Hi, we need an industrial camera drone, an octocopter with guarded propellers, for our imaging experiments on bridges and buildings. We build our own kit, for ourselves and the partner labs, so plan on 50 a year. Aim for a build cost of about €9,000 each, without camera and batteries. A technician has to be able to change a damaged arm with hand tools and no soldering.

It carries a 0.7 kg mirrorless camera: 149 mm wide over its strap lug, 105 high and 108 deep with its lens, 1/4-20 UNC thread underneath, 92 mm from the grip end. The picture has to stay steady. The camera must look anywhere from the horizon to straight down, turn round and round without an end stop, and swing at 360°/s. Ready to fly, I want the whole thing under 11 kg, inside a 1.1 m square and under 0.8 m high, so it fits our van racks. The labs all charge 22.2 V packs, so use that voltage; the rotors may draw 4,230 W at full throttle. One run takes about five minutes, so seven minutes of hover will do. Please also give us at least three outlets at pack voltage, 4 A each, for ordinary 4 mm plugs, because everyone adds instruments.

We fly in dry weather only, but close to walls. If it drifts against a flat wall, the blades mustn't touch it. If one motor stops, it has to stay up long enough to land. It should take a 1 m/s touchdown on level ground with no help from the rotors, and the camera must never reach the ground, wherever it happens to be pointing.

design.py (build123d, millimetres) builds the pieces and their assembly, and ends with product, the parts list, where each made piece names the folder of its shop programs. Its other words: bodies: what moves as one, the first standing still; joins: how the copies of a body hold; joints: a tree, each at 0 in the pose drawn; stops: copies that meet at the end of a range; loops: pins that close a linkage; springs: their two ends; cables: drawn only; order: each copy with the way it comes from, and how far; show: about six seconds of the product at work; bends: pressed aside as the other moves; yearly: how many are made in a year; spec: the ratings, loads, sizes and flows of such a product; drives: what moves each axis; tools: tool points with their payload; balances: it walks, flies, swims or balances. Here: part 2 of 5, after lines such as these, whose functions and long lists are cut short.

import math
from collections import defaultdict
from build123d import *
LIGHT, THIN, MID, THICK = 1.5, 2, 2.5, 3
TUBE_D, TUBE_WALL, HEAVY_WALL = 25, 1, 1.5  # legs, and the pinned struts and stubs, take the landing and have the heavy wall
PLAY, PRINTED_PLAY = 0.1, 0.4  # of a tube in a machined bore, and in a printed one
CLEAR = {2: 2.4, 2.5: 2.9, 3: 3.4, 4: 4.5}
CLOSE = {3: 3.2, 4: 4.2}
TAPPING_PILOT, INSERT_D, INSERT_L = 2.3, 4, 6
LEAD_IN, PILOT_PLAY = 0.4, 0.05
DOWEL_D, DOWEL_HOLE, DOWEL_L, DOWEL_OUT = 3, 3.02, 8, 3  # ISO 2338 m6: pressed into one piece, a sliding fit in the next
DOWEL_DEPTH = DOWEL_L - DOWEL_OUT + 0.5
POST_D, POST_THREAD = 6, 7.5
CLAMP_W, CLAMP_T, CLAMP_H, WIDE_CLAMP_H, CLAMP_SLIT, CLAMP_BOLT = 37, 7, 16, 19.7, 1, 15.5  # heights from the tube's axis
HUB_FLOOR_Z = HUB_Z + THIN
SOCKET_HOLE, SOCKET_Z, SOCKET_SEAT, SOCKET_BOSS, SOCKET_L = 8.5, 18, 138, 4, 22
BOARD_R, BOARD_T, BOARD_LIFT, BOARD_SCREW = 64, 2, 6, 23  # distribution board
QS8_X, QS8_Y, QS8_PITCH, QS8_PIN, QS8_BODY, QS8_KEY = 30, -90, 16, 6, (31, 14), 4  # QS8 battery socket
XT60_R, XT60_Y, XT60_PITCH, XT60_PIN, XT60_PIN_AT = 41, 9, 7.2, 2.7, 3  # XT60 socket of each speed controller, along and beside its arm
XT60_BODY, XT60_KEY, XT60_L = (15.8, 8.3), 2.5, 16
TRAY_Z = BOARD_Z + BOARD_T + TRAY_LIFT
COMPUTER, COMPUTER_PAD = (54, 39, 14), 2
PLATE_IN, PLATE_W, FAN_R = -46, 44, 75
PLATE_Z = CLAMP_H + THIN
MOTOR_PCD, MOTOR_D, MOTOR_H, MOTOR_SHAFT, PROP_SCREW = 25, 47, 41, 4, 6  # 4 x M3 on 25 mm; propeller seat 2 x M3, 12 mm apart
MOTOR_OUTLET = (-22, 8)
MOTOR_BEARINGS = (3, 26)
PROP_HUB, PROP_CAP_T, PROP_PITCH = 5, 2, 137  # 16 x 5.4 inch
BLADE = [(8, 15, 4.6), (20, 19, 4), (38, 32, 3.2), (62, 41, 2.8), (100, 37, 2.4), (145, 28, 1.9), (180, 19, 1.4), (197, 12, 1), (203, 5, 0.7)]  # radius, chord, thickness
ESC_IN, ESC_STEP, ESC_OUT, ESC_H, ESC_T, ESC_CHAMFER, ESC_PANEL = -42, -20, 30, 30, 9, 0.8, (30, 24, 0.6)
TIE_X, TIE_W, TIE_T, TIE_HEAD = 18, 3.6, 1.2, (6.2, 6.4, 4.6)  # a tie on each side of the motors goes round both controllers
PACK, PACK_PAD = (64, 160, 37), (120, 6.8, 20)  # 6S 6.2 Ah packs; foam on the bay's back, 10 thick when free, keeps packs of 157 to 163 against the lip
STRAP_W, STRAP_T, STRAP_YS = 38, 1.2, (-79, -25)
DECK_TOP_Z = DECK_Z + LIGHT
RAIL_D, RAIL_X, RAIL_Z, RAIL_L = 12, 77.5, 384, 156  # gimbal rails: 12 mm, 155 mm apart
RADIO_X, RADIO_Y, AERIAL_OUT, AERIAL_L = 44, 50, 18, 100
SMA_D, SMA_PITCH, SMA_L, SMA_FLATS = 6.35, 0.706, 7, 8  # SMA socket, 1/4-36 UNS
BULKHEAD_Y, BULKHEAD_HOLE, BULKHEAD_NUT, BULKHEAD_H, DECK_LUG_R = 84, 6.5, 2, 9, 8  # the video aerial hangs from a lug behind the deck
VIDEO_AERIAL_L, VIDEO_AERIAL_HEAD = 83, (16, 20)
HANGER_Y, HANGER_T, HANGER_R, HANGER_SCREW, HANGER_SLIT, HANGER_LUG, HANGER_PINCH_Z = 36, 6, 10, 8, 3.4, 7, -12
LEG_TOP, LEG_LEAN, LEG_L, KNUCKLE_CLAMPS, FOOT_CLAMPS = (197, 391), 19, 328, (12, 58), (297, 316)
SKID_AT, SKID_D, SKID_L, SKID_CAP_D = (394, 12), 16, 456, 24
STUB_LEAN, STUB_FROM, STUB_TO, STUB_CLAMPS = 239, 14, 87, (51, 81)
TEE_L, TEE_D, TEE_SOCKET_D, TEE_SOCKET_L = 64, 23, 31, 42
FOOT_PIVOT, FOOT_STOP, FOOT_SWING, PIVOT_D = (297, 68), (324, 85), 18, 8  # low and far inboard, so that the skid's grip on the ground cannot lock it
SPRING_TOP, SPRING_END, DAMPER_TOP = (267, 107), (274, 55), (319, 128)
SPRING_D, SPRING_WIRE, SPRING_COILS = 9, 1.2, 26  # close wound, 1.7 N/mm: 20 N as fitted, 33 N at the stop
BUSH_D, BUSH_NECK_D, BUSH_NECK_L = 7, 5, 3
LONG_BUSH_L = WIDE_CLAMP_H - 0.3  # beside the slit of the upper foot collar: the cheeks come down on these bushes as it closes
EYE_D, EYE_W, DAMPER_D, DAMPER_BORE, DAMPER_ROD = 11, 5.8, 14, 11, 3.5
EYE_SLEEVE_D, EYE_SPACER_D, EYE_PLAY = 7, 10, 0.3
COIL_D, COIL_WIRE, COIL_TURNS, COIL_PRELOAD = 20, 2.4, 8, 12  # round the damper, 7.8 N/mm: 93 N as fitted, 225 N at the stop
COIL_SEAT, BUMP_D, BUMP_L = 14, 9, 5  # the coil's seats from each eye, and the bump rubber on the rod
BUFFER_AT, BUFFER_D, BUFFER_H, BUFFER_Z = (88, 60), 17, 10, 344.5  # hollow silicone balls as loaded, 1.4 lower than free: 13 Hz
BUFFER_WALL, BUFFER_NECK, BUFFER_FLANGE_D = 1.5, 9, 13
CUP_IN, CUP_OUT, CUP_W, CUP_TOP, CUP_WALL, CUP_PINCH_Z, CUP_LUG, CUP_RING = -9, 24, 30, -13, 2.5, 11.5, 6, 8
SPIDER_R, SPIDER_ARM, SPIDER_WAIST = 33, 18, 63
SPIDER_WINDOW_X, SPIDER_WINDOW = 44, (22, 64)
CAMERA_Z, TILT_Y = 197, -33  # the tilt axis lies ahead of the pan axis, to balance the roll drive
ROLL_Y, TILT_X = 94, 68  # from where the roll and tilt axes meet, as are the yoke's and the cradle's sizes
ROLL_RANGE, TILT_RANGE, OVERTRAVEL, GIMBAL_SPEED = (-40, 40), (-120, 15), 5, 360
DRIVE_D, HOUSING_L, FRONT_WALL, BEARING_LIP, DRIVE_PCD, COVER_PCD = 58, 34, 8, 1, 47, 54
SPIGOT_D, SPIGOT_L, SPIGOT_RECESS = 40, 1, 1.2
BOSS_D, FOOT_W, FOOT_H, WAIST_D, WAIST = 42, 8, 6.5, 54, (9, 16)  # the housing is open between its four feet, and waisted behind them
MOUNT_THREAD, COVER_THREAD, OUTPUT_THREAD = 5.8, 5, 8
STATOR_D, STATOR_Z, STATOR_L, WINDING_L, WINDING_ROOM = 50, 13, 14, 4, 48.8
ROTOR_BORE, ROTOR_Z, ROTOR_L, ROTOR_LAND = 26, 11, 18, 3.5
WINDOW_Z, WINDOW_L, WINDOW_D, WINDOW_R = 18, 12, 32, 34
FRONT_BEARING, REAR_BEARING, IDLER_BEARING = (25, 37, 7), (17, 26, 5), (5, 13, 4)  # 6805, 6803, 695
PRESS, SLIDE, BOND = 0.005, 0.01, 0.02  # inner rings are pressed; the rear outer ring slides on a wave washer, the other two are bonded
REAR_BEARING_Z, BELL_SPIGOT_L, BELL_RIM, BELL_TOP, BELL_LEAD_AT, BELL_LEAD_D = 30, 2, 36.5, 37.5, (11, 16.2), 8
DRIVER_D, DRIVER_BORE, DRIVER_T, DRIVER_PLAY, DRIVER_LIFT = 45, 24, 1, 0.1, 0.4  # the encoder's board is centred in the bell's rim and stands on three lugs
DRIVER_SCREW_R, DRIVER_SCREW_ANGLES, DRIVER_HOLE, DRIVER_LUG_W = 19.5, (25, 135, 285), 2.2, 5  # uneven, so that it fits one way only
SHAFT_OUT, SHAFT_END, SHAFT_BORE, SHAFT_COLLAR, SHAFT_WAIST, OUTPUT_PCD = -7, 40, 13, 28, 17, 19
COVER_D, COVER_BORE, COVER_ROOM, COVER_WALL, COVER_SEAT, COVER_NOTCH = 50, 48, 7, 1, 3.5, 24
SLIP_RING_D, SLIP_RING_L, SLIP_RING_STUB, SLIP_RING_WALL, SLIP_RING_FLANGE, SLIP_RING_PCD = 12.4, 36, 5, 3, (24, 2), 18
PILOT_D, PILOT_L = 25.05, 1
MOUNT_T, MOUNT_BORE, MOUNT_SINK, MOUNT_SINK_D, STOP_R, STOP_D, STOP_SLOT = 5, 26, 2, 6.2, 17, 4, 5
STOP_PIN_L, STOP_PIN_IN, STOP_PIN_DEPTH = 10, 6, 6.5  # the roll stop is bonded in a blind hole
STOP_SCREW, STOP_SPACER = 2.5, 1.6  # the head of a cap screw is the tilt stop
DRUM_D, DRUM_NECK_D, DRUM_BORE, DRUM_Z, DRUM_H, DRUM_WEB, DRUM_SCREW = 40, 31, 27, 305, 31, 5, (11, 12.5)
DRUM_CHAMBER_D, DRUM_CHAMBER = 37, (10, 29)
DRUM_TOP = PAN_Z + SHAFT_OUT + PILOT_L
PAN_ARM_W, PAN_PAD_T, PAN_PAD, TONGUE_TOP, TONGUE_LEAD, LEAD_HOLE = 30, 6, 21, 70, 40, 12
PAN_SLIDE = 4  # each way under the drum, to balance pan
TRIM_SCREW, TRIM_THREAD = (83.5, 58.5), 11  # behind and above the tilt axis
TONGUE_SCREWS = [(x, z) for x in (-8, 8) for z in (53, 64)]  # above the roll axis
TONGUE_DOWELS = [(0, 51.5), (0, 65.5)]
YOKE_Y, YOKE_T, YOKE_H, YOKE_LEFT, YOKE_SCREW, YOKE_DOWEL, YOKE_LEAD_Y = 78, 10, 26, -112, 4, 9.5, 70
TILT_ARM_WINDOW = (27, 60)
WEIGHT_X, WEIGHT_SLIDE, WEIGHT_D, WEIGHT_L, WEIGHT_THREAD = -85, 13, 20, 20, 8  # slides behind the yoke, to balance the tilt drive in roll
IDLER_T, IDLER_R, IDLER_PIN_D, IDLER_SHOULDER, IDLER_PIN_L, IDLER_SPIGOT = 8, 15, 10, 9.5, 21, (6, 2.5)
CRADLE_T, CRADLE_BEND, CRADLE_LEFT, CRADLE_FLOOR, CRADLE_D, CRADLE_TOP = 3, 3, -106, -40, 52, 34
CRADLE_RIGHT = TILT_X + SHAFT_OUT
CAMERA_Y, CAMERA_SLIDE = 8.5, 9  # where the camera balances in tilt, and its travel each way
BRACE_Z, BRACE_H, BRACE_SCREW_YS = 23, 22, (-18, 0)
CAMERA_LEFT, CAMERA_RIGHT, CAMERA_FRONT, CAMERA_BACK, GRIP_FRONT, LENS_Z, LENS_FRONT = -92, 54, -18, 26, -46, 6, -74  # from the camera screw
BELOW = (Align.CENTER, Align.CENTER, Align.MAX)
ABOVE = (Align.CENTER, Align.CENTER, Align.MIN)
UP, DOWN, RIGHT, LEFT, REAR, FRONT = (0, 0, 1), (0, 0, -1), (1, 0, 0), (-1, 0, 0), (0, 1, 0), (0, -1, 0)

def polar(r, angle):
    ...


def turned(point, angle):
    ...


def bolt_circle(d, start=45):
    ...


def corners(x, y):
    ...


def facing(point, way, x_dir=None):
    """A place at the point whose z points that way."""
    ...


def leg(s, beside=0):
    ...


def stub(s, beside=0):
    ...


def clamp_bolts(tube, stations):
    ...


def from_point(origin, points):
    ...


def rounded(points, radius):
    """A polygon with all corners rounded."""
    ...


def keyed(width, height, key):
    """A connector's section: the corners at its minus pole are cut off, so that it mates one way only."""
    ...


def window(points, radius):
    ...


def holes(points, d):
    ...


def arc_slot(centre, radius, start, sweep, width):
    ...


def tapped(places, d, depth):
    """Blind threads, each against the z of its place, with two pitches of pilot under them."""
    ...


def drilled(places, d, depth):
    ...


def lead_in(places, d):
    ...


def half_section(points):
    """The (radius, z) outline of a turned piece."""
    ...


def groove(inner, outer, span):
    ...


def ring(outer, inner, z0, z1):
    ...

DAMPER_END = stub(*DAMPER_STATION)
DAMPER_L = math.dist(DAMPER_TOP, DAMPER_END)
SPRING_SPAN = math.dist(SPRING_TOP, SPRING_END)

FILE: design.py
def make_foot_cheek():
    here = lambda *points: from_point(FOOT_PIVOT, points)
    with BuildPart() as cheek:
        with BuildSketch():
            add(rounded(here((260, 114), (260, 98), (275, 96), (279, 78), (288, 60), (302, 57), (318, 76), (326, 78.5), (331, 84), (337, 106), (327, 131), (315, 137), (305, 123)), 3))
            holes(here(*clamp_bolts(leg, FOOT_CLAMPS), SPRING_TOP, DAMPER_TOP), CLEAR[3])
            holes(here(FOOT_PIVOT, FOOT_STOP), CLOSE[4])
            window(here(leg(299, -8), leg(299, 8), leg(325, 8), leg(325, -8)), 3)
        extrude(amount=THIN)
    return cheek.part


def make_rocker_cheek():
    here = lambda *points: from_point(FOOT_PIVOT, points)
    stop = here(FOOT_STOP)[0]
    reach, angle = math.hypot(*stop), math.degrees(math.atan2(stop[1], stop[0])) - FOOT_SWING
    stop_face = [turned((reach + x, -PIVOT_D / 2), angle) for x in (8, -8)]  # meets the stop sleeve once the bump rubber is squeezed
    with BuildPart() as cheek:
        with BuildSketch() as outline:
            Polygon(*here((265, 48), (303, 49), stub(87, 21), stub(75, 21), stub(66, 14), stub(57, 21), stub(45, 21), (371, 61), (363, 70), (345, 70)), *stop_face,
                    *here((304, 79), (290, 79), (286, 66), (265, 66)), align=None)
            fillet(outline.vertices().sort_by(Axis.X)[2:], 3)
            fillet(outline.vertices().sort_by(Axis.X)[:2], 8.5)
            holes(here(*clamp_bolts(stub, STUB_CLAMPS), SPRING_END, DAMPER_END), CLEAR[3])
            holes([(0, 0)], PIVOT_D)
            holes(here((287, 57)), 8)
            window(here(stub(57, -10), stub(57, 8), stub(75, 8), stub(75, -10)), 3)
        extrude(amount=MID)
    return cheek.part


PIVOT_L, PIVOT_R = 2 * WIDE_CLAMP_H, (PIVOT_D - PILOT_PLAY) / 2
PIVOT_OUTSIDE = [(PIVOT_R - 0.3, 0), (PIVOT_R, 0.3), (PIVOT_R, PIVOT_L - 0.3), (PIVOT_R - 0.3, PIVOT_L)]


def make_pivot_sleeve():
    with BuildPart() as sleeve:
        revolve(half_section(PIVOT_OUTSIDE + [(CLOSE[4] / 2, PIVOT_L), (CLOSE[4] / 2, 0)]), Axis.Z)
    return sleeve.part


def make_stop_sleeve():
    return ring(PIVOT_D, CLOSE[4], 0, PIVOT_L)


def bush_outside(length):
    return [(BUSH_D / 2, 0), (BUSH_D / 2, length - BUSH_NECK_L), (BUSH_NECK_D / 2, length - BUSH_NECK_L), (BUSH_NECK_D / 2, length - 0.2), (BUSH_NECK_D / 2 - 0.2, length)]


def eye_bush(length):
    """Two of these meet nose to nose in a spring's loop."""
    with BuildPart() as bush:
        revolve(half_section(bush_outside(length) + [(CLOSE[3] / 2, length), (CLOSE[3] / 2, 0)]), Axis.Z)
    return bush.part


def make_short_eye_bush():
    return eye_bush(CLAMP_H)


def make_long_eye_bush():
    return eye_bush(LONG_BUSH_L)


def eye_sleeve(inner):
    return ring(EYE_SLEEVE_D, CLOSE[3], 0, 2 * inner)


def make_short_eye_sleeve():
    return eye_sleeve(CLAMP_H)


def make_long_eye_sleeve():
    return eye_sleeve(WIDE_CLAMP_H)


def eye_spacer(inner):
    """Two of these keep a damper's eye in the middle of its sleeve."""
    return ring(EYE_SPACER_D, EYE_SLEEVE_D + PRINTED_PLAY, 0, inner - EYE_W / 2 - EYE_PLAY)


def make_short_eye_spacer():
    return eye_spacer(CLAMP_H)


def make_long_eye_spacer():
    return eye_spacer(WIDE_CLAMP_H)


SPRING_LOOP = SPRING_D - SPRING_WIRE  # mean diameter of the coils and of the loop at each end
SPRING_L = SPRING_SPAN + BUSH_NECK_D + SPRING_WIRE  # to the middle of each loop's wire, which lies round the necks of two bushes


def make_foot_spring():
    with BuildPart() as spring:
        add(ring(SPRING_D, SPRING_D - 2 * SPRING_WIRE, SPRING_LOOP - SPRING_WIRE / 2, SPRING_L - SPRING_LOOP + SPRING_WIRE / 2))
        with BuildSketch(Plane.XZ):
            with Locations((0, SPRING_LOOP / 2), (0, SPRING_L - SPRING_LOOP / 2)):
                Circle(SPRING_D / 2)
                Circle(SPRING_D / 2 - SPRING_WIRE, mode=Mode.SUBTRACT)
            with Locations((SPRING_WIRE - SPRING_D / 2, SPRING_L / 2)):  # where each loop rises from the coils
                Rectangle(SPRING_WIRE / 2, SPRING_L - SPRING_LOOP, align=(Align.MAX, Align.CENTER))
            Rectangle(2 * SPRING_D, SPRING_L, align=(Align.CENTER, Align.MIN), mode=Mode.INTERSECT)  # drawn to the middle of the wire
        extrude(amount=SPRING_WIRE / 2, both=True)
    return spring.part


def make_damper_spring():
    return ring(COIL_D, COIL_D - 2 * COIL_WIRE, 0, DAMPER_L - 2 * COIL_SEAT)


def make_skid_tee():
    with BuildPart() as tee:  # z runs up the stub, y along the skid
        with BuildSketch(Plane.XZ):
            Circle(TEE_D / 2)
        extrude(amount=TEE_L / 2, both=True)
        revolve(half_section([(0, -2), (TEE_D / 2 - 2, -2), (TEE_SOCKET_D / 2, STUB_FROM - 3), (TEE_SOCKET_D / 2, TEE_SOCKET_L), (0, TEE_SOCKET_L)]), Axis.Z)
        with BuildSketch(Plane.YZ):  # web
            Polygon((-29, 0), (29, 0), (29, 16), (14, TEE_SOCKET_L - 2), (-14, TEE_SOCKET_L - 2), (-29, 16), align=None)
        extrude(amount=2, both=True)
        for y, reach in ((-28, 17), (-13, 34), (13, 34), (28, 17)):  # ribs
            with BuildSketch(Plane.XZ.offset(y)):
                Polygon((-11, 1), (11, 1), (11, reach - 4), (8, reach), (-8, reach), (-11, reach - 4), align=None)
            extrude(amount=1.5, both=True)
        Cylinder((SKID_D + PRINTED_PLAY) / 2, TEE_L, rotation=(90, 0, 0), mode=Mode.SUBTRACT)
        drilled([Pos(0, 0, TEE_SOCKET_L)], TUBE_D + PRINTED_PLAY, TEE_SOCKET_L - STUB_FROM)
        lead_in([Pos(0, 0, TEE_SOCKET_L)], TUBE_D + PRINTED_PLAY)
        lead_in([facing((0, way[1] * TEE_L / 2, 0), way) for way in (FRONT, REAR)], SKID_D + PRINTED_PLAY)
    return tee.part


# ================================================================ gimbal
def make_buffer_housing():
    bottom = BUFFER_Z - CUP_WALL - RAIL_Z
    with BuildPart() as cup:  # the rail runs along y through the origin; x points outward
        with BuildSketch(Plane.XZ):
            add(rounded([(CUP_IN, bottom), (CUP_OUT, bottom), (CUP_OUT, CUP_TOP - 3), (CUP_OUT - 5, CUP_TOP), (CUP_IN, CUP_TOP)], 1.5))
        extrude(amount=CUP_W / 2, both=True)
        with BuildSketch(Plane.XZ):
            Circle(HANGER_R)
            Polygon((CUP_IN, CUP_TOP - 1), (HANGER_R + 5, CUP_TOP - 1), (HANGER_R, 0), (CUP_IN, 0), align=None)
            Rectangle(2 * CUP_LUG, CUP_PINCH_Z + 3.5, align=(Align.CENTER, Align.MIN))
            Circle(RAIL_D / 2 + PLAY, mode=Mode.SUBTRACT)
            Rectangle(1.5, 20, align=(Align.CENTER, Align.MIN), mode=Mode.SUBTRACT)
        extrude(amount=CUP_RING / 2, both=True)
        with Locations((CUP_OUT - CUP_WALL, 0, bottom + CUP_WALL)):  # open toward the spider
            Box(40, CUP_W - 2 * CUP_WALL, CUP_TOP - bottom - 2 * CUP_WALL - 1, align=(Align.MAX, Align.CENTER, Align.MIN), mode=Mode.SUBTRACT)
        drilled([facing((BUFFER_AT[0] - RAIL_X, 0, bottom), DOWN)], BUFFER_NECK, CUP_WALL)
        drilled([facing((CUP_LUG, 0, CUP_PINCH_Z), RIGHT)], CLEAR[3], 2 * CUP_LUG)
    return cup.part


def make_spider():
    x, y = BUFFER_AT
    w = SPIDER_ARM / 2
    quarter = [(SPIDER_WAIST, y - w), (x + w - 0.5, y - w), (x + w - 0.5, y + w), (SPIDER_WAIST - 10, y + w), (17, SPIDER_R)]
    half = quarter + [(-a, b) for a, b in quarter[::-1]]
    with BuildPart() as plate:
        with BuildSketch():
            add(rounded(half + [(-a, -b) for a, b in half], 8))
            holes(corners(x, y), BUFFER_NECK)
            holes(bolt_circle(DRIVE_PCD), CLEAR[3])
            holes([(0, 0)], SPIGOT_D + PILOT_PLAY)
            with GridLocations(2 * SPIDER_WINDOW_X, 0, 2, 1):
                RectangleRounded(*SPIDER_WINDOW, 8, mode=Mode.SUBTRACT)
        extrude(amount=THICK)
    return plate.part


HOUSING_OUTSIDE = [(SPIGOT_D / 2 - 0.3, -SPIGOT_L), (SPIGOT_D / 2, 0.3 - SPIGOT_L), (SPIGOT_D / 2, 0), (DRIVE_D / 2 - LEAD_IN, 0), (DRIVE_D / 2, LEAD_IN), (DRIVE_D / 2, HOUSING_L)]
STATOR_SEAT = STATOR_D + 0.05
FRONT_SEAT, REAR_SEAT, IDLER_SEAT = FRONT_BEARING[1] + BOND, REAR_BEARING[1] + SLIDE, IDLER_BEARING[1] + BOND
HOUSING_INSIDE = [(STATOR_SEAT / 2 + 0.2, HOUSING_L), (STATOR_SEAT / 2, HOUSING_L - 0.2), (STATOR_SEAT / 2, STATOR_Z), (WINDING_ROOM / 2, STATOR_Z),
                  (WINDING_ROOM / 2, FRONT_WALL), (FRONT_SEAT / 2 + LEAD_IN, FRONT_WALL), (FRONT_SEAT / 2, FRONT_WALL - LEAD_IN),
                  (FRONT_SEAT / 2, BEARING_LIP), (FRONT_BEARING[1] / 2 - 1.5, BEARING_LIP), (FRONT_BEARING[1] / 2 - 1.5, -SPIGOT_L)]


def housing_feet():
    """The bearing's boss, with a foot for each screw."""
    with BuildSketch(mode=Mode.PRIVATE) as feet:
        Circle(BOSS_D / 2)
        for angle in (45, 135):
            Rectangle(DRIVE_D + 1, FOOT_W, rotation=angle)
        fillet([v for v in feet.vertices() if math.hypot(v.X, v.Y) < BOSS_D / 2 + 0.01], 3.2)
    return feet.sketch


def make_drive_housing():
    with BuildPart() as housing:
        revolve(half_section(HOUSING_OUTSIDE + HOUSING_INSIDE), Axis.Z)
        groove(WAIST_D, DRIVE_D, WAIST)
        with BuildSketch():
            Circle(DRIVE_D)
            add(housing_feet(), mode=Mode.SUBTRACT)
        extrude(amount=FOOT_H, mode=Mode.SUBTRACT)
        with BuildSketch(Plane.XY.offset(WINDOW_Z)):
            with PolarLocations(WINDOW_R, 4):
                Circle(WINDOW_D / 2)
        extrude(amount=WINDOW_L, mode=Mode.SUBTRACT)
        tapped([facing((x, y, 0), DOWN) for x, y in bolt_circle(DRIVE_PCD)], 3, MOUNT_THREAD)
        tapped([Pos(x, y, HOUSING_L) for x, y in bolt_circle(COVER_PCD)], 2, COVER_THREAD)
    return housing.part


WAVE_WASHER_OD = 25.6  # outer diameter
WAVE_WASHER_ID = 21.4  # inner diameter
WAVE_WASHER_T = 0.3  # sheet thickness
WAVE_WASHER_HIGH = 1.4  # working height, as drawn
WAVE_WASHER_Z = REAR_BEARING_Z + REAR_BEARING[2]
BELL_BOSS_R, BELL_SEAT_Z, BELL_SPIGOT_R, BELL_FACE = REAR_BEARING[1] / 2 + 2, WAVE_WASHER_Z + WAVE_WASHER_HIGH, (STATOR_SEAT - PILOT_PLAY) / 2, HOUSING_L - BELL_SPIGOT_L
BELL_OUTSIDE = [(BELL_BOSS_R, REAR_BEARING_Z), (BELL_BOSS_R, BELL_FACE), (BELL_SPIGOT_R - 0.3, BELL_FACE), (BELL_SPIGOT_R, BELL_FACE + 0.3), (BELL_SPIGOT_R, HOUSING_L), (DRIVE_D / 2, HOUSING_L)]
DRIVER_Z, DRIVER_SEAT_R = BELL_TOP + DRIVER_LIFT, (DRIVER_D + DRIVER_PLAY) / 2
ENCODER_TOP, DRIVER_SCREWS = DRIVER_Z + DRIVER_T, [polar(DRIVER_SCREW_R, a) for a in DRIVER_SCREW_ANGLES]
BELL_PILOT = [(DRIVE_D / 2, BELL_RIM), (COVER_BORE / 2, BELL_RIM), (COVER_BORE / 2, ENCODER_TOP - 0.3), (COVER_BORE / 2 - 0.3, ENCODER_TOP)]  # centres the cover
BELL_RECESS = [(DRIVER_SEAT_R + 0.3, ENCODER_TOP), (DRIVER_SEAT_R, ENCODER_TOP - 0.3), (DRIVER_SEAT_R, DRIVER_Z)]  # centres the board
BELL_INSIDE = [(REAR_BEARING[1] / 2 - 1.5, DRIVER_Z), (REAR_BEARING[1] / 2 - 1.5, BELL_SEAT_Z), (REAR_SEAT / 2, BELL_SEAT_Z),
               (REAR_SEAT / 2, REAR_BEARING_Z + LEAD_IN), (REAR_SEAT / 2 + LEAD_IN, REAR_BEARING_Z)]


def bell_floor():
    """What is cut away under the board, round its three lugs."""
    with BuildSketch(mode=Mode.PRIVATE) as floor:
        Circle(DRIVER_SEAT_R)
        for angle, screw in zip(DRIVER_SCREW_ANGLES, DRIVER_SCREWS):
            SlotCenterPoint(polar(DRIVER_SEAT_R, angle), screw, DRIVER_LUG_W, mode=Mode.SUBTRACT)
        fillet([v for v in floor.vertices() if math.hypot(v.X, v.Y) > DRIVER_SEAT_R - 0.01 and abs(v.Y) > 0.01], 1.7)
    return floor.sketch


def make_end_bell():
    with BuildPart() as bell:
        revolve(half_section(BELL_OUTSIDE + BELL_PILOT + BELL_RECESS + BELL_INSIDE), Axis.Z)
        extrude(Plane.XY.offset(BELL_TOP) * bell_floor(), amount=DRIVER_LIFT, mode=Mode.SUBTRACT)
        drilled([Pos(x, y, DRIVER_Z) for x, y in DRIVER_SCREWS], 2, DRIVER_Z - BELL_FACE)  # tapped through
        drilled([Pos(x, y, BELL_RIM) for x, y in bolt_circle(COVER_PCD)], CLEAR[2], BELL_RIM - HOUSING_L)
        drilled([Pos(*BELL_LEAD_AT, ENCODER_TOP)], BELL_LEAD_D, ENCODER_TOP - REAR_BEARING_Z)  # passes the phase lead with its plug
    return bell.part


FRONT_JOURNAL, REAR_JOURNAL, ROTOR_SEAT = (FRONT_BEARING[0] + PRESS) / 2, (REAR_BEARING[0] + PRESS) / 2, (ROTOR_BORE - 0.04) / 2
SHAFT_FRONT = [(FRONT_JOURNAL - LEAD_IN, SHAFT_OUT), (FRONT_JOURNAL, SHAFT_OUT + LEAD_IN), (FRONT_JOURNAL, FRONT_WALL), (SHAFT_COLLAR / 2 - 0.3, FRONT_WALL), (SHAFT_COLLAR / 2, FRONT_WALL + 0.3)]
SHAFT_REAR = [(SHAFT_COLLAR / 2, ROTOR_Z), (ROTOR_SEAT, ROTOR_Z), (ROTOR_SEAT, ROTOR_Z + ROTOR_L - LEAD_IN), (ROTOR_SEAT - LEAD_IN, ROTOR_Z + ROTOR_L),
              (REAR_JOURNAL + 1.2, ROTOR_Z + ROTOR_L), (REAR_JOURNAL + 1.2, REAR_BEARING_Z), (REAR_JOURNAL, REAR_BEARING_Z), (REAR_JOURNAL, SHAFT_END - LEAD_IN), (REAR_JOURNAL - LEAD_IN, SHAFT_END)]


SHAFT_INSIDE = [(SHAFT_BORE / 2 + LEAD_IN, SHAFT_END), (SHAFT_BORE / 2, SHAFT_END - LEAD_IN), (SHAFT_BORE / 2, SHAFT_OUT + LEAD_IN), (SHAFT_BORE / 2 + LEAD_IN, SHAFT_OUT)]
SHAFT_RELIEF = (ROTOR_Z + ROTOR_LAND, ROTOR_Z + ROTOR_L - ROTOR_LAND)  # the rotor is bonded on a land at each end
OUTPUT_DOWELS = [(side * OUTPUT_PCD / 2, 0) for side in (-1, 1)]  # locate the cradle; pan and roll have a pilot on the shaft's end


def make_drive_shaft():
    with BuildPart() as shaft:
        revolve(half_section(SHAFT_FRONT + SHAFT_REAR + SHAFT_INSIDE), Axis.Z)
        groove(SHAFT_WAIST, ROTOR_BORE, SHAFT_RELIEF)
        tapped([facing((x, y, SHAFT_OUT), DOWN) for x, y in bolt_circle(OUTPUT_PCD)], 3, OUTPUT_THREAD)
        drilled([facing((x, y, SHAFT_OUT), DOWN) for x, y in OUTPUT_DOWELS], DOWEL_D, DOWEL_DEPTH)
    return shaft.part


COVER_INSIDE = [((COVER_BORE + PILOT_PLAY) / 2, 0), ((COVER_BORE + PILOT_PLAY) / 2, COVER_ROOM)]
SLIP_RING_Z, SLIP_RING_HOLE = BELL_RIM + COVER_ROOM + SLIP_RING_WALL, SLIP_RING_D + PILOT_PLAY
SLIP_RING_SCREWS = [polar(SLIP_RING_PCD / 2, 120 * k) for k in range(3)]


def cover_outside(wall):
    top = COVER_ROOM + wall
    return [(COVER_D / 2 - 0.5, top), (COVER_D / 2, top - 0.5), (COVER_D / 2, COVER_SEAT), (DRIVE_D / 2 - LEAD_IN, COVER_SEAT), (DRIVE_D / 2, COVER_SEAT - LEAD_IN), (DRIVE_D / 2, 0)]


def cover_notch():
    """The leads come in from the side, along x."""
    with BuildSketch(mode=Mode.PRIVATE) as notch:
        RectangleRounded(COVER_NOTCH, 2 * COVER_ROOM, 2)
    return notch.sketch


def drive_cover(wall):
    with BuildPart() as cover:
        revolve(half_section(cover_outside(wall) + COVER_INSIDE + [(0, COVER_ROOM), (0, COVER_ROOM + wall)]), Axis.Z)
        drilled([Pos(x, y, COVER_SEAT) for x, y in bolt_circle(COVER_PCD)], CLEAR[2], COVER_SEAT)
        extrude(Plane.YZ * cover_notch(), amount=DRIVE_D / 2, mode=Mode.SUBTRACT)
    return cover.part


def make_drive_cover():
    return drive_cover(COVER_WALL)


def make_slip_ring_cover():
    top = COVER_ROOM + SLIP_RING_WALL
    with BuildPart() as cover:
        add(drive_cover(SLIP_RING_WALL))
        drilled([Pos(0, 0, top)], SLIP_RING_HOLE, SLIP_RING_WALL)
        lead_in([Pos(0, 0, top)], SLIP_RING_HOLE)
        drilled([Pos(x, y, top) for x, y in SLIP_RING_SCREWS], 2, SLIP_RING_WALL)
    return cover.part


DRUM_L = DRUM_TOP - DRUM_Z
DRUM_SEAT = DRUM_L - PILOT_L - DRUM_WEB
DRUM_OUTSIDE = [(DRUM_D / 2 - 1, 0), (DRUM_D / 2, 1), (DRUM_D / 2, DRUM_H), (DRUM_NECK_D / 2, DRUM_H + 3), (DRUM_NECK_D / 2, DRUM_L - LEAD_IN), (DRUM_NECK_D / 2 - LEAD_IN, DRUM_L)]
DRUM_PILOT = [(PILOT_D / 2 + 0.2, DRUM_L), (PILOT_D / 2, DRUM_L - 0.2), (PILOT_D / 2, DRUM_L - PILOT_L), (SHAFT_BORE / 2, DRUM_L - PILOT_L)]
DRUM_INSIDE = [(SHAFT_BORE / 2, DRUM_SEAT), (DRUM_BORE / 2, DRUM_SEAT), (DRUM_BORE / 2, 0)]


def make_pan_drum():
    with BuildPart() as drum:
        revolve(half_section(DRUM_OUTSIDE + DRUM_PILOT + DRUM_INSIDE), Axis.Z)
        groove(DRUM_BORE, DRUM_CHAMBER_D, DRUM_CHAMBER)
        drilled([Pos(x, y, DRUM_L - PILOT_L) for x, y in bolt_circle(OUTPUT_PCD)], CLEAR[3], DRUM_WEB)
        tapped([facing((x, y, 0), DOWN) for x, y in corners(*DRUM_SCREW)], 3, POST_THREAD)
    return drum.part


PAN_ARM_END, PAN_ARM_DROP = TILT_Y + ROLL_Y - MOUNT_T, CAMERA_Z - DRUM_Z
TRIM_AT = (TILT_Y + TRIM_SCREW[0], PAN_ARM_DROP + TRIM_SCREW[1])


def pan_slots():
    with BuildSketch(mode=Mode.PRIVATE) as slots:
        with Locations(*corners(*DRUM_SCREW[::-1])):
            SlotCenterToCenter(2 * PAN_SLIDE, CLOSE[3])
    return slots.sketch


def make_pan_arm():
    top, low = PAN_ARM_DROP + TONGUE_TOP, PAN_ARM_DROP + TONGUE_SCREWS[0][1] - 5
    with BuildPart() as arm:  # x runs to the rear, y up from the drum's face
        with BuildSketch() as outline:
            Polygon((-PAN_PAD, 0), (-PAN_PAD, -PAN_PAD_T), (PAN_PAD + 2, -PAN_PAD_T), (PAN_ARM_END - 11, top - 1), (PAN_ARM_END - 11, low),
                    (PAN_ARM_END, low), (PAN_ARM_END, top), (PAN_PAD + 6, 0), align=None)
            fillet([v for v in outline.vertices() if PAN_PAD < v.X < PAN_ARM_END and v.Y > low], 7)
        extrude(amount=PAN_ARM_W / 2, both=True)
        extrude(Plane.XZ * pan_slots(), amount=PAN_PAD_T, mode=Mode.SUBTRACT)
        drilled([facing((0, 0, 0), REAR)], LEAD_HOLE, PAN_PAD_T)
        tapped([facing((*TRIM_AT, way[2] * PAN_ARM_W / 2), way) for way in (UP, DOWN)], 4, TRIM_THREAD)  # washers here trim pan for a heavier camera
        tapped([facing((PAN_ARM_END, PAN_ARM_DROP + z, x), RIGHT) for x, z in TONGUE_SCREWS], 3, POST_THREAD + 1)
        drilled([facing((PAN_ARM_END, PAN_ARM_DROP + z, x), RIGHT) for x, z in TONGUE_DOWELS], DOWEL_D, DOWEL_DEPTH)
    return arm.part


def drive_mount(reach, width, screws, dowels, lead, stop_from, stop_sweep, lightened=None):
    """A ring for a drive's face with a tongue along x; the drive's spigot enters its underside, the screw heads sink into its top."""
    with BuildPart() as mount:
        with BuildSketch() as outline:
            Circle(DRIVE_D / 2)
            with Locations((reach / 2, 0)):
                RectangleRounded(reach, width, 2)
            fillet([v for v in outline.vertices() if 0 < v.X < DRIVE_D / 2 and abs(abs(v.Y) - width / 2) < 0.01], 10)
            holes([(0, 0)], MOUNT_BORE)
            holes(bolt_circle(DRIVE_PCD) + screws, CLEAR[3])
            holes(dowels, DOWEL_HOLE)
            holes([(lead, 0)], LEAD_HOLE)
            arc_slot((0, 0), STOP_R, stop_from - OVERTRAVEL, stop_sweep + 2 * OVERTRAVEL, STOP_SLOT)
            if lightened:
                with Locations((sum(lightened) / 2, 0)):
                    RectangleRounded(lightened[1] - lightened[0], width - 10, 6, mode=Mode.SUBTRACT)
        extrude(amount=MOUNT_T)
        drilled([Pos(x, y, MOUNT_T) for x, y in bolt_circle(DRIVE_PCD)], MOUNT_SINK_D, MOUNT_SINK)
        drilled([facing((0, 0, 0), DOWN)], SPIGOT_D + PILOT_PLAY, SPIGOT_RECESS)
    return mount.part


YOKE_SCREWS, YOKE_DOWELS = ([(YOKE_Y + YOKE_T / 2, side * z) for side in (-1, 1)] for z in (YOKE_SCREW, YOKE_DOWEL))
YOKE_RIGHT = TILT_X - MOUNT_T
YOKE_ENDS = ((YOKE_LEFT, LEFT), (YOKE_RIGHT, RIGHT))


def make_roll_mount():
    screws, dowels = ([(z, x) for x, z in points] for points in (TONGUE_SCREWS, TONGUE_DOWELS))
    return drive_mount(TONGUE_TOP, PAN_ARM_W, screws, dowels, TONGUE_LEAD, 90 + ROLL_RANGE[0], ROLL_RANGE[1] - ROLL_RANGE[0])


def make_tilt_arm():
    return drive_mount(YOKE_Y + YOKE_T, YOKE_H, YOKE_SCREWS, YOKE_DOWELS, YOKE_LEAD_Y, 90 + TILT_RANGE[0], TILT_RANGE[1] - TILT_RANGE[0], TILT_ARM_WINDOW)

def make_yoke_bar():
    with BuildPart() as bar:  # its top faces the roll drive
        with BuildSketch():
            Polygon((YOKE_LEFT, -YOKE_H / 2), (YOKE_RIGHT, -YOKE_H / 2), (YOKE_RIGHT, YOKE_H / 2), (YOKE_LEFT, YOKE_H / 2), align=None)
            Circle(PILOT_D / 2 + 3)
            fillet([v for v in vertices() if abs(v.X) < YOKE_H and abs(abs(v.Y) - YOKE_H / 2) < 0.01], 6)
            holes([(0, 0)], LEAD_HOLE)
            holes(bolt_circle(OUTPUT_PCD), CLEAR[3])
            with Locations((-36, 0), (36, 0)):
                RectangleRounded(28, YOKE_H - 8, 5, mode=Mode.SUBTRACT)
            with Locations((WEIGHT_X, 0)):
                SlotCenterToCenter(2 * WEIGHT_SLIDE, CLEAR[4], mode=Mode.SUBTRACT)
        extrude(amount=YOKE_T)
        drilled([Pos(0, 0, YOKE_T)], PILOT_D, PILOT_L)
        lead_in([Pos(0, 0, YOKE_T)], PILOT_D)
        drilled([Pos(-STOP_R, 0, YOKE_T)], STOP_D + BOND, STOP_PIN_DEPTH)
        tapped([facing((x, z, YOKE_T / 2), way) for x, way in YOKE_ENDS for _, z in YOKE_SCREWS], 3, POST_THREAD + 1)
        drilled([facing((x, z, YOKE_T / 2), way) for x, way in YOKE_ENDS for _, z in YOKE_DOWELS], DOWEL_D, DOWEL_DEPTH)
    return bar.part


WEIGHT_CHAMFER = 1


def make_roll_weight():
    with BuildPart() as weight:
        Cylinder(WEIGHT_D / 2, WEIGHT_L, align=ABOVE)
        chamfer(weight.edges().filter_by(GeomType.CIRCLE), WEIGHT_CHAMFER)
        tapped([facing((0, 0, 0), DOWN)], 4, WEIGHT_THREAD)
    return weight.part


IDLER_SEAT_L = IDLER_BEARING[2] + 0.5  # the bearing finds its own place along the axis before it is bonded


def make_idler_arm():
    with BuildPart() as arm:
        with BuildSketch():
            Circle(IDLER_R)
            with Locations(((YOKE_Y + YOKE_T) / 2, 0)):
                RectangleRounded(YOKE_Y + YOKE_T, YOKE_H, 2)
            fillet([v for v in vertices() if 3 < v.X < IDLER_R and abs(abs(v.Y) - YOKE_H / 2) < 0.01], 10)
            holes([(0, 0)], IDLER_BEARING[1] - 2)
            holes(YOKE_SCREWS, CLEAR[3])
            holes(YOKE_DOWELS, DOWEL_HOLE)
            with Locations((45, 0)):
                SlotOverall(58, YOKE_H - 8, mode=Mode.SUBTRACT)
        extrude(amount=IDLER_T)
        drilled([Pos(0, 0, IDLER_T)], IDLER_SEAT, IDLER_SEAT_L)
        lead_in([Pos(0, 0, IDLER_T)], IDLER_SEAT)
    return arm.part


IDLER_JOURNAL, IDLER_SPIGOT_R = (IDLER_BEARING[0] + PRESS) / 2, (IDLER_SPIGOT[0] - SLIDE) / 2
IDLER_FOOT = [(IDLER_SPIGOT_R - 0.3, -IDLER_SPIGOT[1]), (IDLER_SPIGOT_R, 0.3 - IDLER_SPIGOT[1]), (IDLER_SPIGOT_R, 0), (IDLER_PIN_D / 2, 0)]
IDLER_OUTSIDE = [(IDLER_PIN_D / 2, IDLER_SHOULDER - 1), (IDLER_JOURNAL + 1, IDLER_SHOULDER - 1), (IDLER_JOURNAL + 1, IDLER_SHOULDER), (IDLER_JOURNAL, IDLER_SHOULDER),
                 (IDLER_JOURNAL, IDLER_PIN_L - 1), (IDLER_JOURNAL - 1, IDLER_PIN_L)]
IDLER_THREAD = 8.5


def make_idler_pin():
    with BuildPart() as pin:
        revolve(half_section([(0, -IDLER_SPIGOT[1])] + IDLER_FOOT + IDLER_OUTSIDE + [(0, IDLER_PIN_L)]), Axis.Z)
        tapped([facing((0, 0, -IDLER_SPIGOT[1]), DOWN)], 4, IDLER_THREAD)
    return pin.part


BRACE_SCREWS = [(y, BRACE_Z) for y in BRACE_SCREW_YS]


def make_cradle():
    width, under, half = CRADLE_RIGHT - CRADLE_LEFT, CRADLE_FLOOR - CRADLE_T, CRADLE_D / 2
    with BuildPart() as cradle:  # the origin is where the roll and tilt axes meet
        with BuildSketch(Plane.XZ):
            with Locations((CRADLE_LEFT + width / 2, under + 100)):
                RectangleRounded(width, 200, CRADLE_BEND + CRADLE_T)
                RectangleRounded(width - 2 * CRADLE_T, 200 - 2 * CRADLE_T, CRADLE_BEND, mode=Mode.SUBTRACT)
        extrude(amount=half, both=True)
        with BuildSketch(Plane.YZ):
            add(rounded([(-half, under - 20), (half, under - 20), (half, CRADLE_TOP), (-half, CRADLE_TOP)], 8))
        extrude(amount=width, both=True, mode=Mode.INTERSECT)
        with BuildSketch(Plane.YZ.offset(CRADLE_RIGHT)):
            with Locations((0, 16)):
                Rectangle(CRADLE_D, CRADLE_TOP, align=(Align.CENTER, Align.MIN))
            for side in (-1, 1):
                Polygon(*[(side * half, -6), (side * half, 17), (side * 11, 17)][::side], align=None)
            with Locations(*bolt_circle(OUTPUT_PCD)):
                Circle(CLEAR[3] / 2)
            with Locations(*OUTPUT_DOWELS):  # reamed after bending, in line with the idler pin's hole
                Circle(DOWEL_HOLE / 2)
            Circle(LEAD_HOLE / 2)
            with Locations((0, -STOP_R)):  # tapped
                Circle(STOP_SCREW / 2)
        extrude(amount=-CRADLE_T, mode=Mode.SUBTRACT)
        with BuildSketch(Plane.YZ.offset(CRADLE_LEFT)):
            Circle(IDLER_SPIGOT[0] / 2)
            with Locations((CAMERA_Y + sum(BRACE_SCREW_YS) / 2, BRACE_Z)):  # the brace slides with the camera
                SlotCenterToCenter(BRACE_SCREW_YS[1] - BRACE_SCREW_YS[0] + 2 * CAMERA_SLIDE, CLEAR[3])
            with Locations((0, -18)):
                RectangleRounded(34, 18, 4)
        extrude(amount=CRADLE_T, mode=Mode.SUBTRACT)
        with BuildSketch(Plane.XY.offset(under)):
            with Locations((0, CAMERA_Y)):  # balancing slot for the 1/4-20 UNC camera screw
                SlotCenterToCenter(2 * CAMERA_SLIDE, 6.6, rotation=90)
            with Locations((-32, 0)):
                RectangleRounded(36, 34, 5)
        extrude(amount=CRADLE_T, mode=Mode.SUBTRACT)
    return cradle.part


def make_camera_brace():
    wall, grip, tip = CRADLE_LEFT + CRADLE_T, CAMERA_LEFT - 0.5, GRIP_FRONT - 0.5
    with BuildPart() as brace:  # keeps the camera's grip from turning
        with BuildSketch(Plane.XY.offset(BRACE_Z - BRACE_H / 2)):
            add(rounded([(wall, 8), (wall, tip + 8), (wall + 11, tip - 3.5), (-56, tip - 3.5), (-56, tip), (grip + 4, tip), (grip, tip + 4), (grip, 8)], 1.2))
        extrude(amount=BRACE_H)
        drilled([facing((wall, y, z), LEFT) for y, z in BRACE_SCREWS], INSERT_D, INSERT_L + 1.5)
    return brace.part


# ================================================================ bought units
def make_motor_base():
    with BuildPart() as base:
        revolve(half_section([(0, 0), (8, 0), (8, 6), (16, 6), (22.5, 9.5), (22.5, 10.5), (8, 10.5), (8, 30), (0, 30)]), Axis.Z)
        with Locations(*bolt_circle(MOTOR_PCD, 0)):
            Cylinder(3.2, 6, align=ABOVE)
        with Locations((MOTOR_OUTLET[0] + 4, 0, MOTOR_OUTLET[1])):  # the leads' outlet
            Box(8, 12, 4)
        drilled([facing((x, y, 0), DOWN) for x, y in bolt_circle(MOTOR_PCD, 0)], 3, 7)
        drilled([Pos(0, 0, 30)], 9, 30)
        drilled([Pos(0, 0, 30)], 11, 4)
        drilled([facing((0, 0, 0), DOWN)], 11, MOTOR_BEARINGS[0] + 4)
    return base.part


def make_motor_stator():
    with BuildPart() as stator:  # 40 x 14 stack with 18 wound teeth
        revolve(half_section([(8, 14), (10, 14), (10, 11.5), (18.5, 11.5), (18.5, 14), (20, 14), (20, 28), (18.5, 28), (18.5, 31), (10, 31), (10, 28), (8, 28)]), Axis.Z)
        with PolarLocations(16.5, 18):
            Box(9, 1, 70, mode=Mode.SUBTRACT)
    return stator.part


def make_motor_bearing():
    return ring(11, MOTOR_SHAFT + 0.04, 0, 4)


def make_motor_magnets():
    with BuildPart() as magnets:
        add(ring(44.4, 40.8, 14, 28))
        with PolarLocations(20.4, 24):
            Box(2.8, 0.8, 70, mode=Mode.SUBTRACT)
    return magnets.part


def make_motor_bell():
    r, shaft = MOTOR_D / 2, MOTOR_SHAFT / 2
    grooves = [p for z in range(14, 29, 3) for p in ((r, z), (r - 0.5, z + 0.5), (r, z + 1))]
    with BuildPart() as bell:
        revolve(half_section([(0, 1.5), (shaft, 1.5), (shaft, 2.3), (3.2, 2.3), (3.2, 2.9), (shaft, 2.9), (shaft, 30.1), (3.2, 30.1), (3.2, 33), (10, 33), (10, 36.5), (22.2, 31), (22.2, 11), (r, 11),
                              *grooves, (r, 32), (r - 1, 33), (10, 39), (10, MOTOR_H), (shaft, MOTOR_H), (shaft, MOTOR_H + 4), (0, MOTOR_H + 4)]), Axis.Z)
        with BuildSketch(Plane.XY.offset(30)):
            with PolarLocations(0, 5):
                add(rounded([polar(12, -20), polar(22, -25), polar(22, 0), polar(22, 25), polar(12, 20)], 1))
        extrude(amount=10, mode=Mode.SUBTRACT)
        drilled([Pos(side * PROP_SCREW, 0, MOTOR_H) for side in (-1, 1)], 3, 6.5)
    return bell.part


def blade_section(r, chord, thick, hand):
    """A cambered aerofoil at radius r, set to the propeller's pitch; the leading edge is on the hand's side."""
    twist = min(math.degrees(math.atan(PROP_PITCH / (2 * math.pi * r))), 0.75 * (r - BLADE[0][0]))
    spot = lambda u, v: Vector(r, hand * u * chord, v * thick).rotate(Axis.X, hand * twist)
    nose, tail = spot(0.4, 0), spot(-0.6, 0)
    return Wire([Edge.make_spline([nose, spot(0.32, 0.33), spot(0.08, 0.5), spot(-0.28, 0.36), tail]),
                 Edge.make_spline([tail, spot(-0.28, -0.26), spot(0.08, -0.46), spot(0.32, -0.33), nose])])


def propeller(hand):
    blade = Solid.make_loft([blade_section(*row, hand) for row in BLADE])
    with BuildPart() as prop:
        Cylinder(12.5, PROP_HUB)
        with PolarLocations(0, 2):
            add(blade)
        drilled([Pos(0, 0, PROP_HUB)], MOTOR_SHAFT + 0.05, 2 * PROP_HUB)
        drilled([Pos(side * PROP_SCREW, 0, PROP_HUB) for side in (-1, 1)], CLOSE[3], 2 * PROP_HUB)
    return prop.part


def make_upper_propeller():
    return propeller(1)


def make_lower_propeller():
    return propeller(-1)


def make_propeller_cap():
    with BuildPart() as cap:
        with BuildSketch():
            SlotOverall(22, 11)
            holes([(side * PROP_SCREW, 0) for side in (-1, 1)], CLOSE[3])
        extrude(amount=PROP_CAP_T)
    return cap.part


def make_speed_controller():
    with BuildPart() as esc:
        with Locations(((ESC_STEP + ESC_OUT) / 2, 0)):
            Box(ESC_OUT - ESC_STEP, ESC_H, ESC_T, align=ABOVE)
        chamfer(esc.edges().group_by(Axis.Z)[-1], ESC_CHAMFER)
        with BuildSketch(Plane.XY.offset(ESC_T)):  # the heat sink's plate
            RectangleRounded(*ESC_PANEL[:2], 1.5)
        extrude(amount=ESC_PANEL[2])
        with Locations(((ESC_IN + ESC_STEP) / 2, 0)):
            Box(ESC_STEP - ESC_IN, ESC_H - 6, ESC_T - 2.5, align=ABOVE)
    return esc.part


def make_controller_tie():
    face = CLAMP_W / 2 + ESC_T
    quarter = [(face, ESC_H / 2 - ESC_CHAMFER), (face - ESC_CHAMFER, ESC_H / 2), (PLATE_W / 2, PLATE_Z)]
    half = quarter + [(-y, z) for y, z in quarter[::-1]]
    pod = half + [(-y, -z) for y, z in half]
    with BuildPart() as tie:  # drawn tight round both motor plates and both controllers
        with BuildSketch(Plane.YZ):
            Polygon(*pod, align=None)
            offset(amount=TIE_T)
            Polygon(*pod, align=None, mode=Mode.SUBTRACT)
        extrude(amount=TIE_W / 2, both=True)
        with Locations((0, CLAMP_BOLT + 2, -PLATE_Z)):
            Box(*TIE_HEAD, align=BELOW)
    return tie.part


LEAD, SUPPLY, VIDEO_POWER, RING, DRIVE, PHASE, HDMI, COAX, PIGTAIL = (f"{kind} plug" for kind in ("Lead", "Supply", "Video power", "Ring", "Drive", "Phase", "HDMI", "Coax", "Pigtail"))
PLUGS = {LEAD: (5.6, 4.4, 4), SUPPLY: (10.2, 5.2, 6), VIDEO_POWER: (4.4, 5.4, 4), RING: (14, 5, 5), DRIVE: (7.6, 2.2, 4), PHASE: (6.6, 2.2, 4),
         HDMI: (6.4, 2.8, 5), COAX: (3.6, 3.6, 4), PIGTAIL: (2.4, 2.4, 3)}  # width, height and depth of the socket: each voltage and signal has its own kind
PLUG_OUT, PLUG_KEY, SUPPLY_PITCH = 3, 1.2, 5
COMPUTER_Z, UNDER_CRADLE = TRAY_Z + THIN + COMPUTER_PAD, CAMERA_Z + CRADLE_FLOOR - CRADLE_T
MOTOR_PORTS = {(k, side): (LEAD, way, middle + step * side, 7) for k, (way, middle, step) in enumerate(((FRONT, -17, 3), (FRONT, 17, 3), (RIGHT, 11, 3), (LEFT, 11, -3))) for side in (-1, 1)}
RADIOS = ("Control receiver", "Telemetry radio")
UNITS = {  # case, place, and the kind and face of each socket with its place on that face
    "Flight computer": (COMPUTER, Pos(0, 0, COMPUTER_Z), {**MOTOR_PORTS, "gimbal": (LEAD, LEFT, 0, 7), RADIOS[0]: (LEAD, LEFT, -7, 7), RADIOS[1]: (LEAD, LEFT, -14, 7),
                                                          "power": (LEAD, REAR, -16, 7), "lamp": (LEAD, REAR, 0, 7), "antenna": (LEAD, REAR, 13, 7)}),
    "Power module": ((40, 26, 11), Pos(-2, 98, HUB_FLOOR_Z), {"in": (SUPPLY, UP, 11, -4), "out": (LEAD, UP, -14, 0)}),
    "Gimbal controller": ((110, 24, 28), Pos(0, -48, DECK_TOP_Z), {"in": (SUPPLY, REAR, -35, 21), "bus": (LEAD, REAR, -47, 21), "slip ring": (RING, REAR, 0, 21),
                                                                   "pan": (DRIVE, REAR, -46, 4), "video": (SUPPLY, RIGHT, -5, 20)}),
    "Video regulator": ((46, 22, 14), Pos(0, 47, DECK_TOP_Z), {"in": (SUPPLY, FRONT, 13, 8), "out": (VIDEO_POWER, FRONT, -15, 8)}),
    "Video transmitter": ((32, 55, 21), Pos(-108, -28, DECK_TOP_Z), {"power": (VIDEO_POWER, RIGHT, 4, 8), "video": (COAX, RIGHT, 16, 13), "aerial": (PIGTAIL, REAR, -6, 13)}),
    **{radio: ((36, 24, 10), Pos(side * RADIO_X, RADIO_Y, DECK_TOP_Z), {"out": (LEAD, UP, 0, -6)}) for radio, side in zip(RADIOS, (-1, 1))},
    "Inertial sensor": ((36, 30, 8), facing((34, TILT_Y, UNDER_CRADLE), DOWN, RIGHT), {"in": (LEAD, FRONT, 6, 4), "out": (LEAD, LEFT, 10, 4)}),
    "Video converter": ((41, 44, 17), facing((-76, TILT_Y, UNDER_CRADLE), DOWN, RIGHT), {"video": (COAX, FRONT, 10, 10), "camera": (HDMI, FRONT, -8, 9), "power": (LEAD, RIGHT, 10, 4)}),
}
HUB_UNITS, DECK_UNITS, CRADLE_UNITS = list(UNITS)[:2], list(UNITS)[2:7], list(UNITS)[7:]


def unit_face(unit, way, u, v):
    length, width, height = UNITS[unit][0]
    if way == UP:
        return Pos(u, v, height)
    return facing((way[0] * length / 2, u, v) if way[0] else (u, way[1] * width / 2, v), way, Vector(*UP).cross(Vector(*way)))


def unit_socket(unit, name):
    return unit_face(unit, *UNITS[unit][2][name][1:])


def aerial_socket(radio):
    return unit_face(radio, REAR, 0, UNITS[radio][0][2] / 2)


def socket(kind, place):
    width, height, depth = PLUGS[kind]
    with Locations(place):
        if kind in (COAX, PIGTAIL):
            Cylinder(width / 2, depth, align=BELOW, mode=Mode.SUBTRACT)
        else:
            Box(width, height, depth, align=BELOW, mode=Mode.SUBTRACT)
            Box(PLUG_KEY + 0.2, height / 2 + 0.7, depth, align=(Align.CENTER, Align.MIN, Align.MAX), mode=Mode.SUBTRACT)


def make_unit(unit):
    """The case of an electronic unit, standing on z = 0, with its keyed sockets."""
    (length, width, height), _, sockets = UNITS[unit]
    with BuildPart() as case:
        with BuildSketch():
            RectangleRounded(length, width, 2)
        extrude(amount=height)
        chamfer(case.edges().group_by(Axis.Z)[-1], 0.8)
        for name, (kind, *_) in sockets.items():
            socket(kind, unit_socket(unit, name))
        if unit in RADIOS:
            with Locations(aerial_socket(unit)):
                Cylinder(SMA_D / 2, SMA_L, align=ABOVE)
    return case.part


def make_plug(kind):
    width, height, depth = PLUGS[kind]
    with BuildPart() as plug:
        with Locations((0, 0, PLUG_OUT)):
            if kind in (COAX, PIGTAIL):
                Cylinder((width + 0.03) / 2, depth + PLUG_OUT, align=BELOW)
            else:
                Box(width + 0.03, height, depth + PLUG_OUT, align=BELOW)
                Box(PLUG_KEY, height / 2 + 0.6, depth + PLUG_OUT, align=(Align.CENTER, Align.MIN, Align.MAX))
    return plug.part


def make_aerial():
    with BuildPart() as aerial:  # z is the socket's axis, and the whip hangs along -y
        with BuildSketch(Plane.XY.offset(2)):
            RegularPolygon(SMA_FLATS / 2, 6, major_radius=False)
        extrude(amount=SMA_L)
        with Locations((0, 0, AERIAL_OUT)):
            Cylinder(3.5, AERIAL_OUT - SMA_L, align=BELOW)
        with Locations(facing((0, 4.5, AERIAL_OUT), FRONT)):
            Cone(4.5, 2.5, AERIAL_L, align=ABOVE)
        Cylinder(SMA_D / 2, SMA_L, align=ABOVE, mode=Mode.SUBTRACT)
    return aerial.part


BULKHEAD_L = LIGHT + BULKHEAD_NUT + SMA_L


def make_aerial_socket():
    with BuildPart() as body:  # SMA bulkhead socket: its collar stands on the deck, and its lead leaves along -x
        with BuildSketch():
            RegularPolygon(SMA_FLATS / 2, 6, major_radius=False)
        extrude(amount=2)
        Box(6, 6, BULKHEAD_H + 3, align=ABOVE)
        with Locations(facing((0, 0, BULKHEAD_H), LEFT)):
            Cylinder(1.8, SMA_FLATS, align=ABOVE)
        Cylinder(SMA_D / 2, BULKHEAD_L, align=BELOW)
    return body.part


def make_video_aerial():
    head_d, head_l = VIDEO_AERIAL_HEAD
    with BuildPart() as aerial:  # z = 0 is the end of the socket, and the stalk hangs along -z
        with BuildSketch(Plane.XY.offset(SMA_L - 2)):
            RegularPolygon(SMA_FLATS / 2, 6, major_radius=False)
        extrude(amount=-SMA_L)
        Cylinder(2, VIDEO_AERIAL_L - head_l, align=BELOW)
        with BuildPart() as head:
            with Locations((0, 0, -VIDEO_AERIAL_L)):
                Cylinder(head_d / 2, head_l, align=ABOVE)
            fillet(head.edges().filter_by(GeomType.CIRCLE), 4)
        Cylinder(SMA_D / 2, SMA_L, align=ABOVE, mode=Mode.SUBTRACT)
    return aerial.part


def make_battery_pad():
    with BuildPart() as pad:  # as the packs squeeze it
        Box(*PACK_PAD, align=(Align.CENTER, Align.MAX, Align.MIN))
    return pad.part


def make_battery():
    with BuildPart() as pack:
        Box(*PACK, align=ABOVE)
        fillet(pack.edges(), 2)
    return pack.part


def make_battery_strap():
    with BuildPart() as strap:
        with BuildSketch(Plane.XZ):
            with Locations((0, (PACK[2] - THIN) / 2)):
                RectangleRounded(2 * (PACK[0] + STRAP_T), PACK[2] + THIN + 2 * STRAP_T, 2)
                RectangleRounded(2 * PACK[0], PACK[2] + THIN, 0.8, mode=Mode.SUBTRACT)
        extrude(amount=STRAP_W / 2, both=True)
    return strap.part


QS8_H, PLUG_H, QS8_NOSE_L, XT60_NOSE_L, XT60_GRIP, SHROUD = 14, 14, 9, 7, 9, 1.3


def keyed_section(size, key, grow=0):
    with BuildSketch(mode=Mode.PRIVATE) as section:
        Polygon(*keyed(size[0] + grow, size[1] + grow, key), align=None)
    return section.sketch


def power_plug(size, key, grip, nose):
    """Its grip lies below z = 0, and its sprung contacts above."""
    with BuildPart() as plug:
        extrude(keyed_section(size, key), amount=-grip)
        extrude(keyed_section(size, key, 0.03 - 2 * SHROUD), amount=nose)
    return plug.part


def make_battery_socket():
    with BuildPart() as body:  # QS8
        extrude(keyed_section(QS8_BODY, QS8_KEY), amount=-QS8_H)
        extrude(Pos(0, 0, -QS8_H) * keyed_section(QS8_BODY, QS8_KEY, -2 * SHROUD), amount=QS8_NOSE_L, mode=Mode.SUBTRACT)
        with GridLocations(QS8_PITCH, 0, 2, 1):
            Cylinder(QS8_PIN / 2, BOARD_T + 1.5, align=ABOVE)
    return body.part


def make_battery_plug():
    return power_plug(QS8_BODY, QS8_KEY, PLUG_H, QS8_NOSE_L)


def make_motor_socket():
    with BuildPart() as body:  # XT60, lying on the board with its mouth at z = 0
        extrude(keyed_section(XT60_BODY, XT60_KEY), amount=XT60_L)
        extrude(keyed_section(XT60_BODY, XT60_KEY, -2 * SHROUD), amount=XT60_NOSE_L, mode=Mode.SUBTRACT)
        with Locations(*[facing((pole * XT60_PITCH / 2, 0, XT60_L - XT60_PIN_AT), REAR) for pole in (-1, 1)]):
            Cylinder(XT60_PIN / 2, XT60_BODY[1] / 2 + BOARD_T + 1, align=ABOVE)
    return body.part


def make_motor_plug():
    return power_plug(XT60_BODY, XT60_KEY, XT60_GRIP, XT60_NOSE_L)


OUTLET_BORE = 4  # bore for the plug
OUTLET_HEAD = 11  # head diameter
OUTLET_HEAD_H = 2.5  # head height
OUTLET_NECK = 8  # major diameter of the neck's thread
OUTLET_LEN = 14  # neck length behind the panel's front
OUTLET_PANEL = 2  # panel thickness as drawn
OUTLET_NUT = 10  # nut, across flats
OUTLET_NUT_H = 2.5  # nut height
OUTLET_TUBE = 5.6  # outside of the metal contact
OUTLET_RECESS = 2  # from the head's face to the metal, so that nothing laid across a pair touches it
OUTLET_CORE = 5.6  # inside of the ring-shaped gap for the plug's shroud
OUTLET_RING = 6.4  # outside of that gap
OUTLET_RING_D = 0.5  # depth of that gap
OUTLET_TAB = [4.8, 0.8, 8]  # tab: width, thickness, length


def make_outlet_body():
    with BuildPart() as body:
        Cylinder(OUTLET_HEAD / 2, OUTLET_HEAD_H, align=(Align.CENTER, Align.CENTER, Align.MIN))
        chamfer(body.edges().group_by(Axis.Z)[-1], 0.5)
        Cylinder(OUTLET_NECK / 2, OUTLET_LEN, align=(Align.CENTER, Align.CENTER, Align.MAX))
        Cylinder(OUTLET_BORE / 2 + 0.1, 3 * OUTLET_LEN, mode=Mode.SUBTRACT)
        with Locations((0, 0, OUTLET_HEAD_H - OUTLET_RECESS)):
            Cylinder(OUTLET_TUBE / 2, 2 * OUTLET_LEN, align=(Align.CENTER, Align.CENTER, Align.MAX), mode=Mode.SUBTRACT)
        with BuildSketch(Plane.XY.offset(OUTLET_HEAD_H)):
            Circle(OUTLET_RING / 2)
            Circle(OUTLET_CORE / 2, mode=Mode.SUBTRACT)
        extrude(amount=-OUTLET_RING_D, mode=Mode.SUBTRACT)
    return body.part


def make_outlet_contact():
    wide, thick, long = OUTLET_TAB
    with BuildPart() as contact:
        with Locations((0, 0, -OUTLET_LEN)):
            Cylinder(OUTLET_TUBE / 2, OUTLET_LEN + OUTLET_HEAD_H - OUTLET_RECESS, align=(Align.CENTER, Align.CENTER, Align.MIN))
        with Locations((0, 0, 2 - OUTLET_LEN)):
            Cylinder(OUTLET_BORE / 2 + 0.03, 2 * OUTLET_LEN, align=(Align.CENTER, Align.CENTER, Align.MIN), mode=Mode.SUBTRACT)
        with Locations((0, 0, -OUTLET_LEN - long / 2)):
            Box(wide, thick, long)
        with Locations(Location((0, 0, -OUTLET_LEN - 0.6 * long), (90, 0, 0))):
            Cylinder(0.8, 3, mode=Mode.SUBTRACT)  # wire eye
    return contact.part


def make_outlet_nut():
    with BuildPart() as nut:
        with BuildSketch(Plane.XY.offset(-OUTLET_PANEL)):
            RegularPolygon(OUTLET_NUT / 2, 6, major_radius=False, rotation=30)
            Circle(OUTLET_NECK / 2 + 0.02, mode=Mode.SUBTRACT)
        extrude(amount=-OUTLET_NUT_H)
    return nut.part


RECEPTACLE_L = 13


def make_tab_receptacle():
    wide, thick, long = OUTLET_TAB
    with BuildPart() as sleeve:
        Box(wide + 2.4, thick + 2.6, RECEPTACLE_L, align=BELOW)
        Box(wide + 0.2, thick - 0.03, long, align=BELOW, mode=Mode.SUBTRACT)
    return sleeve.part


def make_status_lamp():
    with BuildPart() as lamp:
        revolve(half_section([(0, -SOCKET_L), (4, -SOCKET_L), (4, 0), (5.5, 0), (5.5, 1.5), (3.5, 3.5), (0, 4)]), Axis.Z)
    return lamp.part


GROMMET_FLANGE = 2


def grommet(hole, bore, outside, panel):
    """The panel's outer face lies on z = 0."""
    with BuildPart() as part:
        with Locations((0, 0, GROMMET_FLANGE / 2), (0, 0, -panel - GROMMET_FLANGE / 2)):
            Cylinder(outside / 2, GROMMET_FLANGE)
        fillet(part.edges(), 0.4 * GROMMET_FLANGE)
        Cylinder(hole / 2, panel, align=BELOW)  # the groove that the panel sits in
        drilled([Pos(0, 0, GROMMET_FLANGE)], bore, panel + 2 * GROMMET_FLANGE)
        fillet(part.edges().filter_by(GeomType.CIRCLE).filter_by(lambda e: abs(e.radius - bore / 2) < 0.01), 0.2 * GROMMET_FLANGE)
    return part.part


def cable_bush(hole, bore, length):
    """Rubber, pushed into a hole from z = 0 downward."""
    r = hole / 2 + 0.15
    with BuildPart() as bush:
        revolve(half_section([(bore / 2, -length), (r - 0.5, -length), (r, 0.5 - length), (r, 0), (r + 0.4, 0), (r + 0.4, 0.8), (bore / 2 + 0.5, 0.8), (bore / 2, 0.3)]), Axis.Z)
    return bush.part
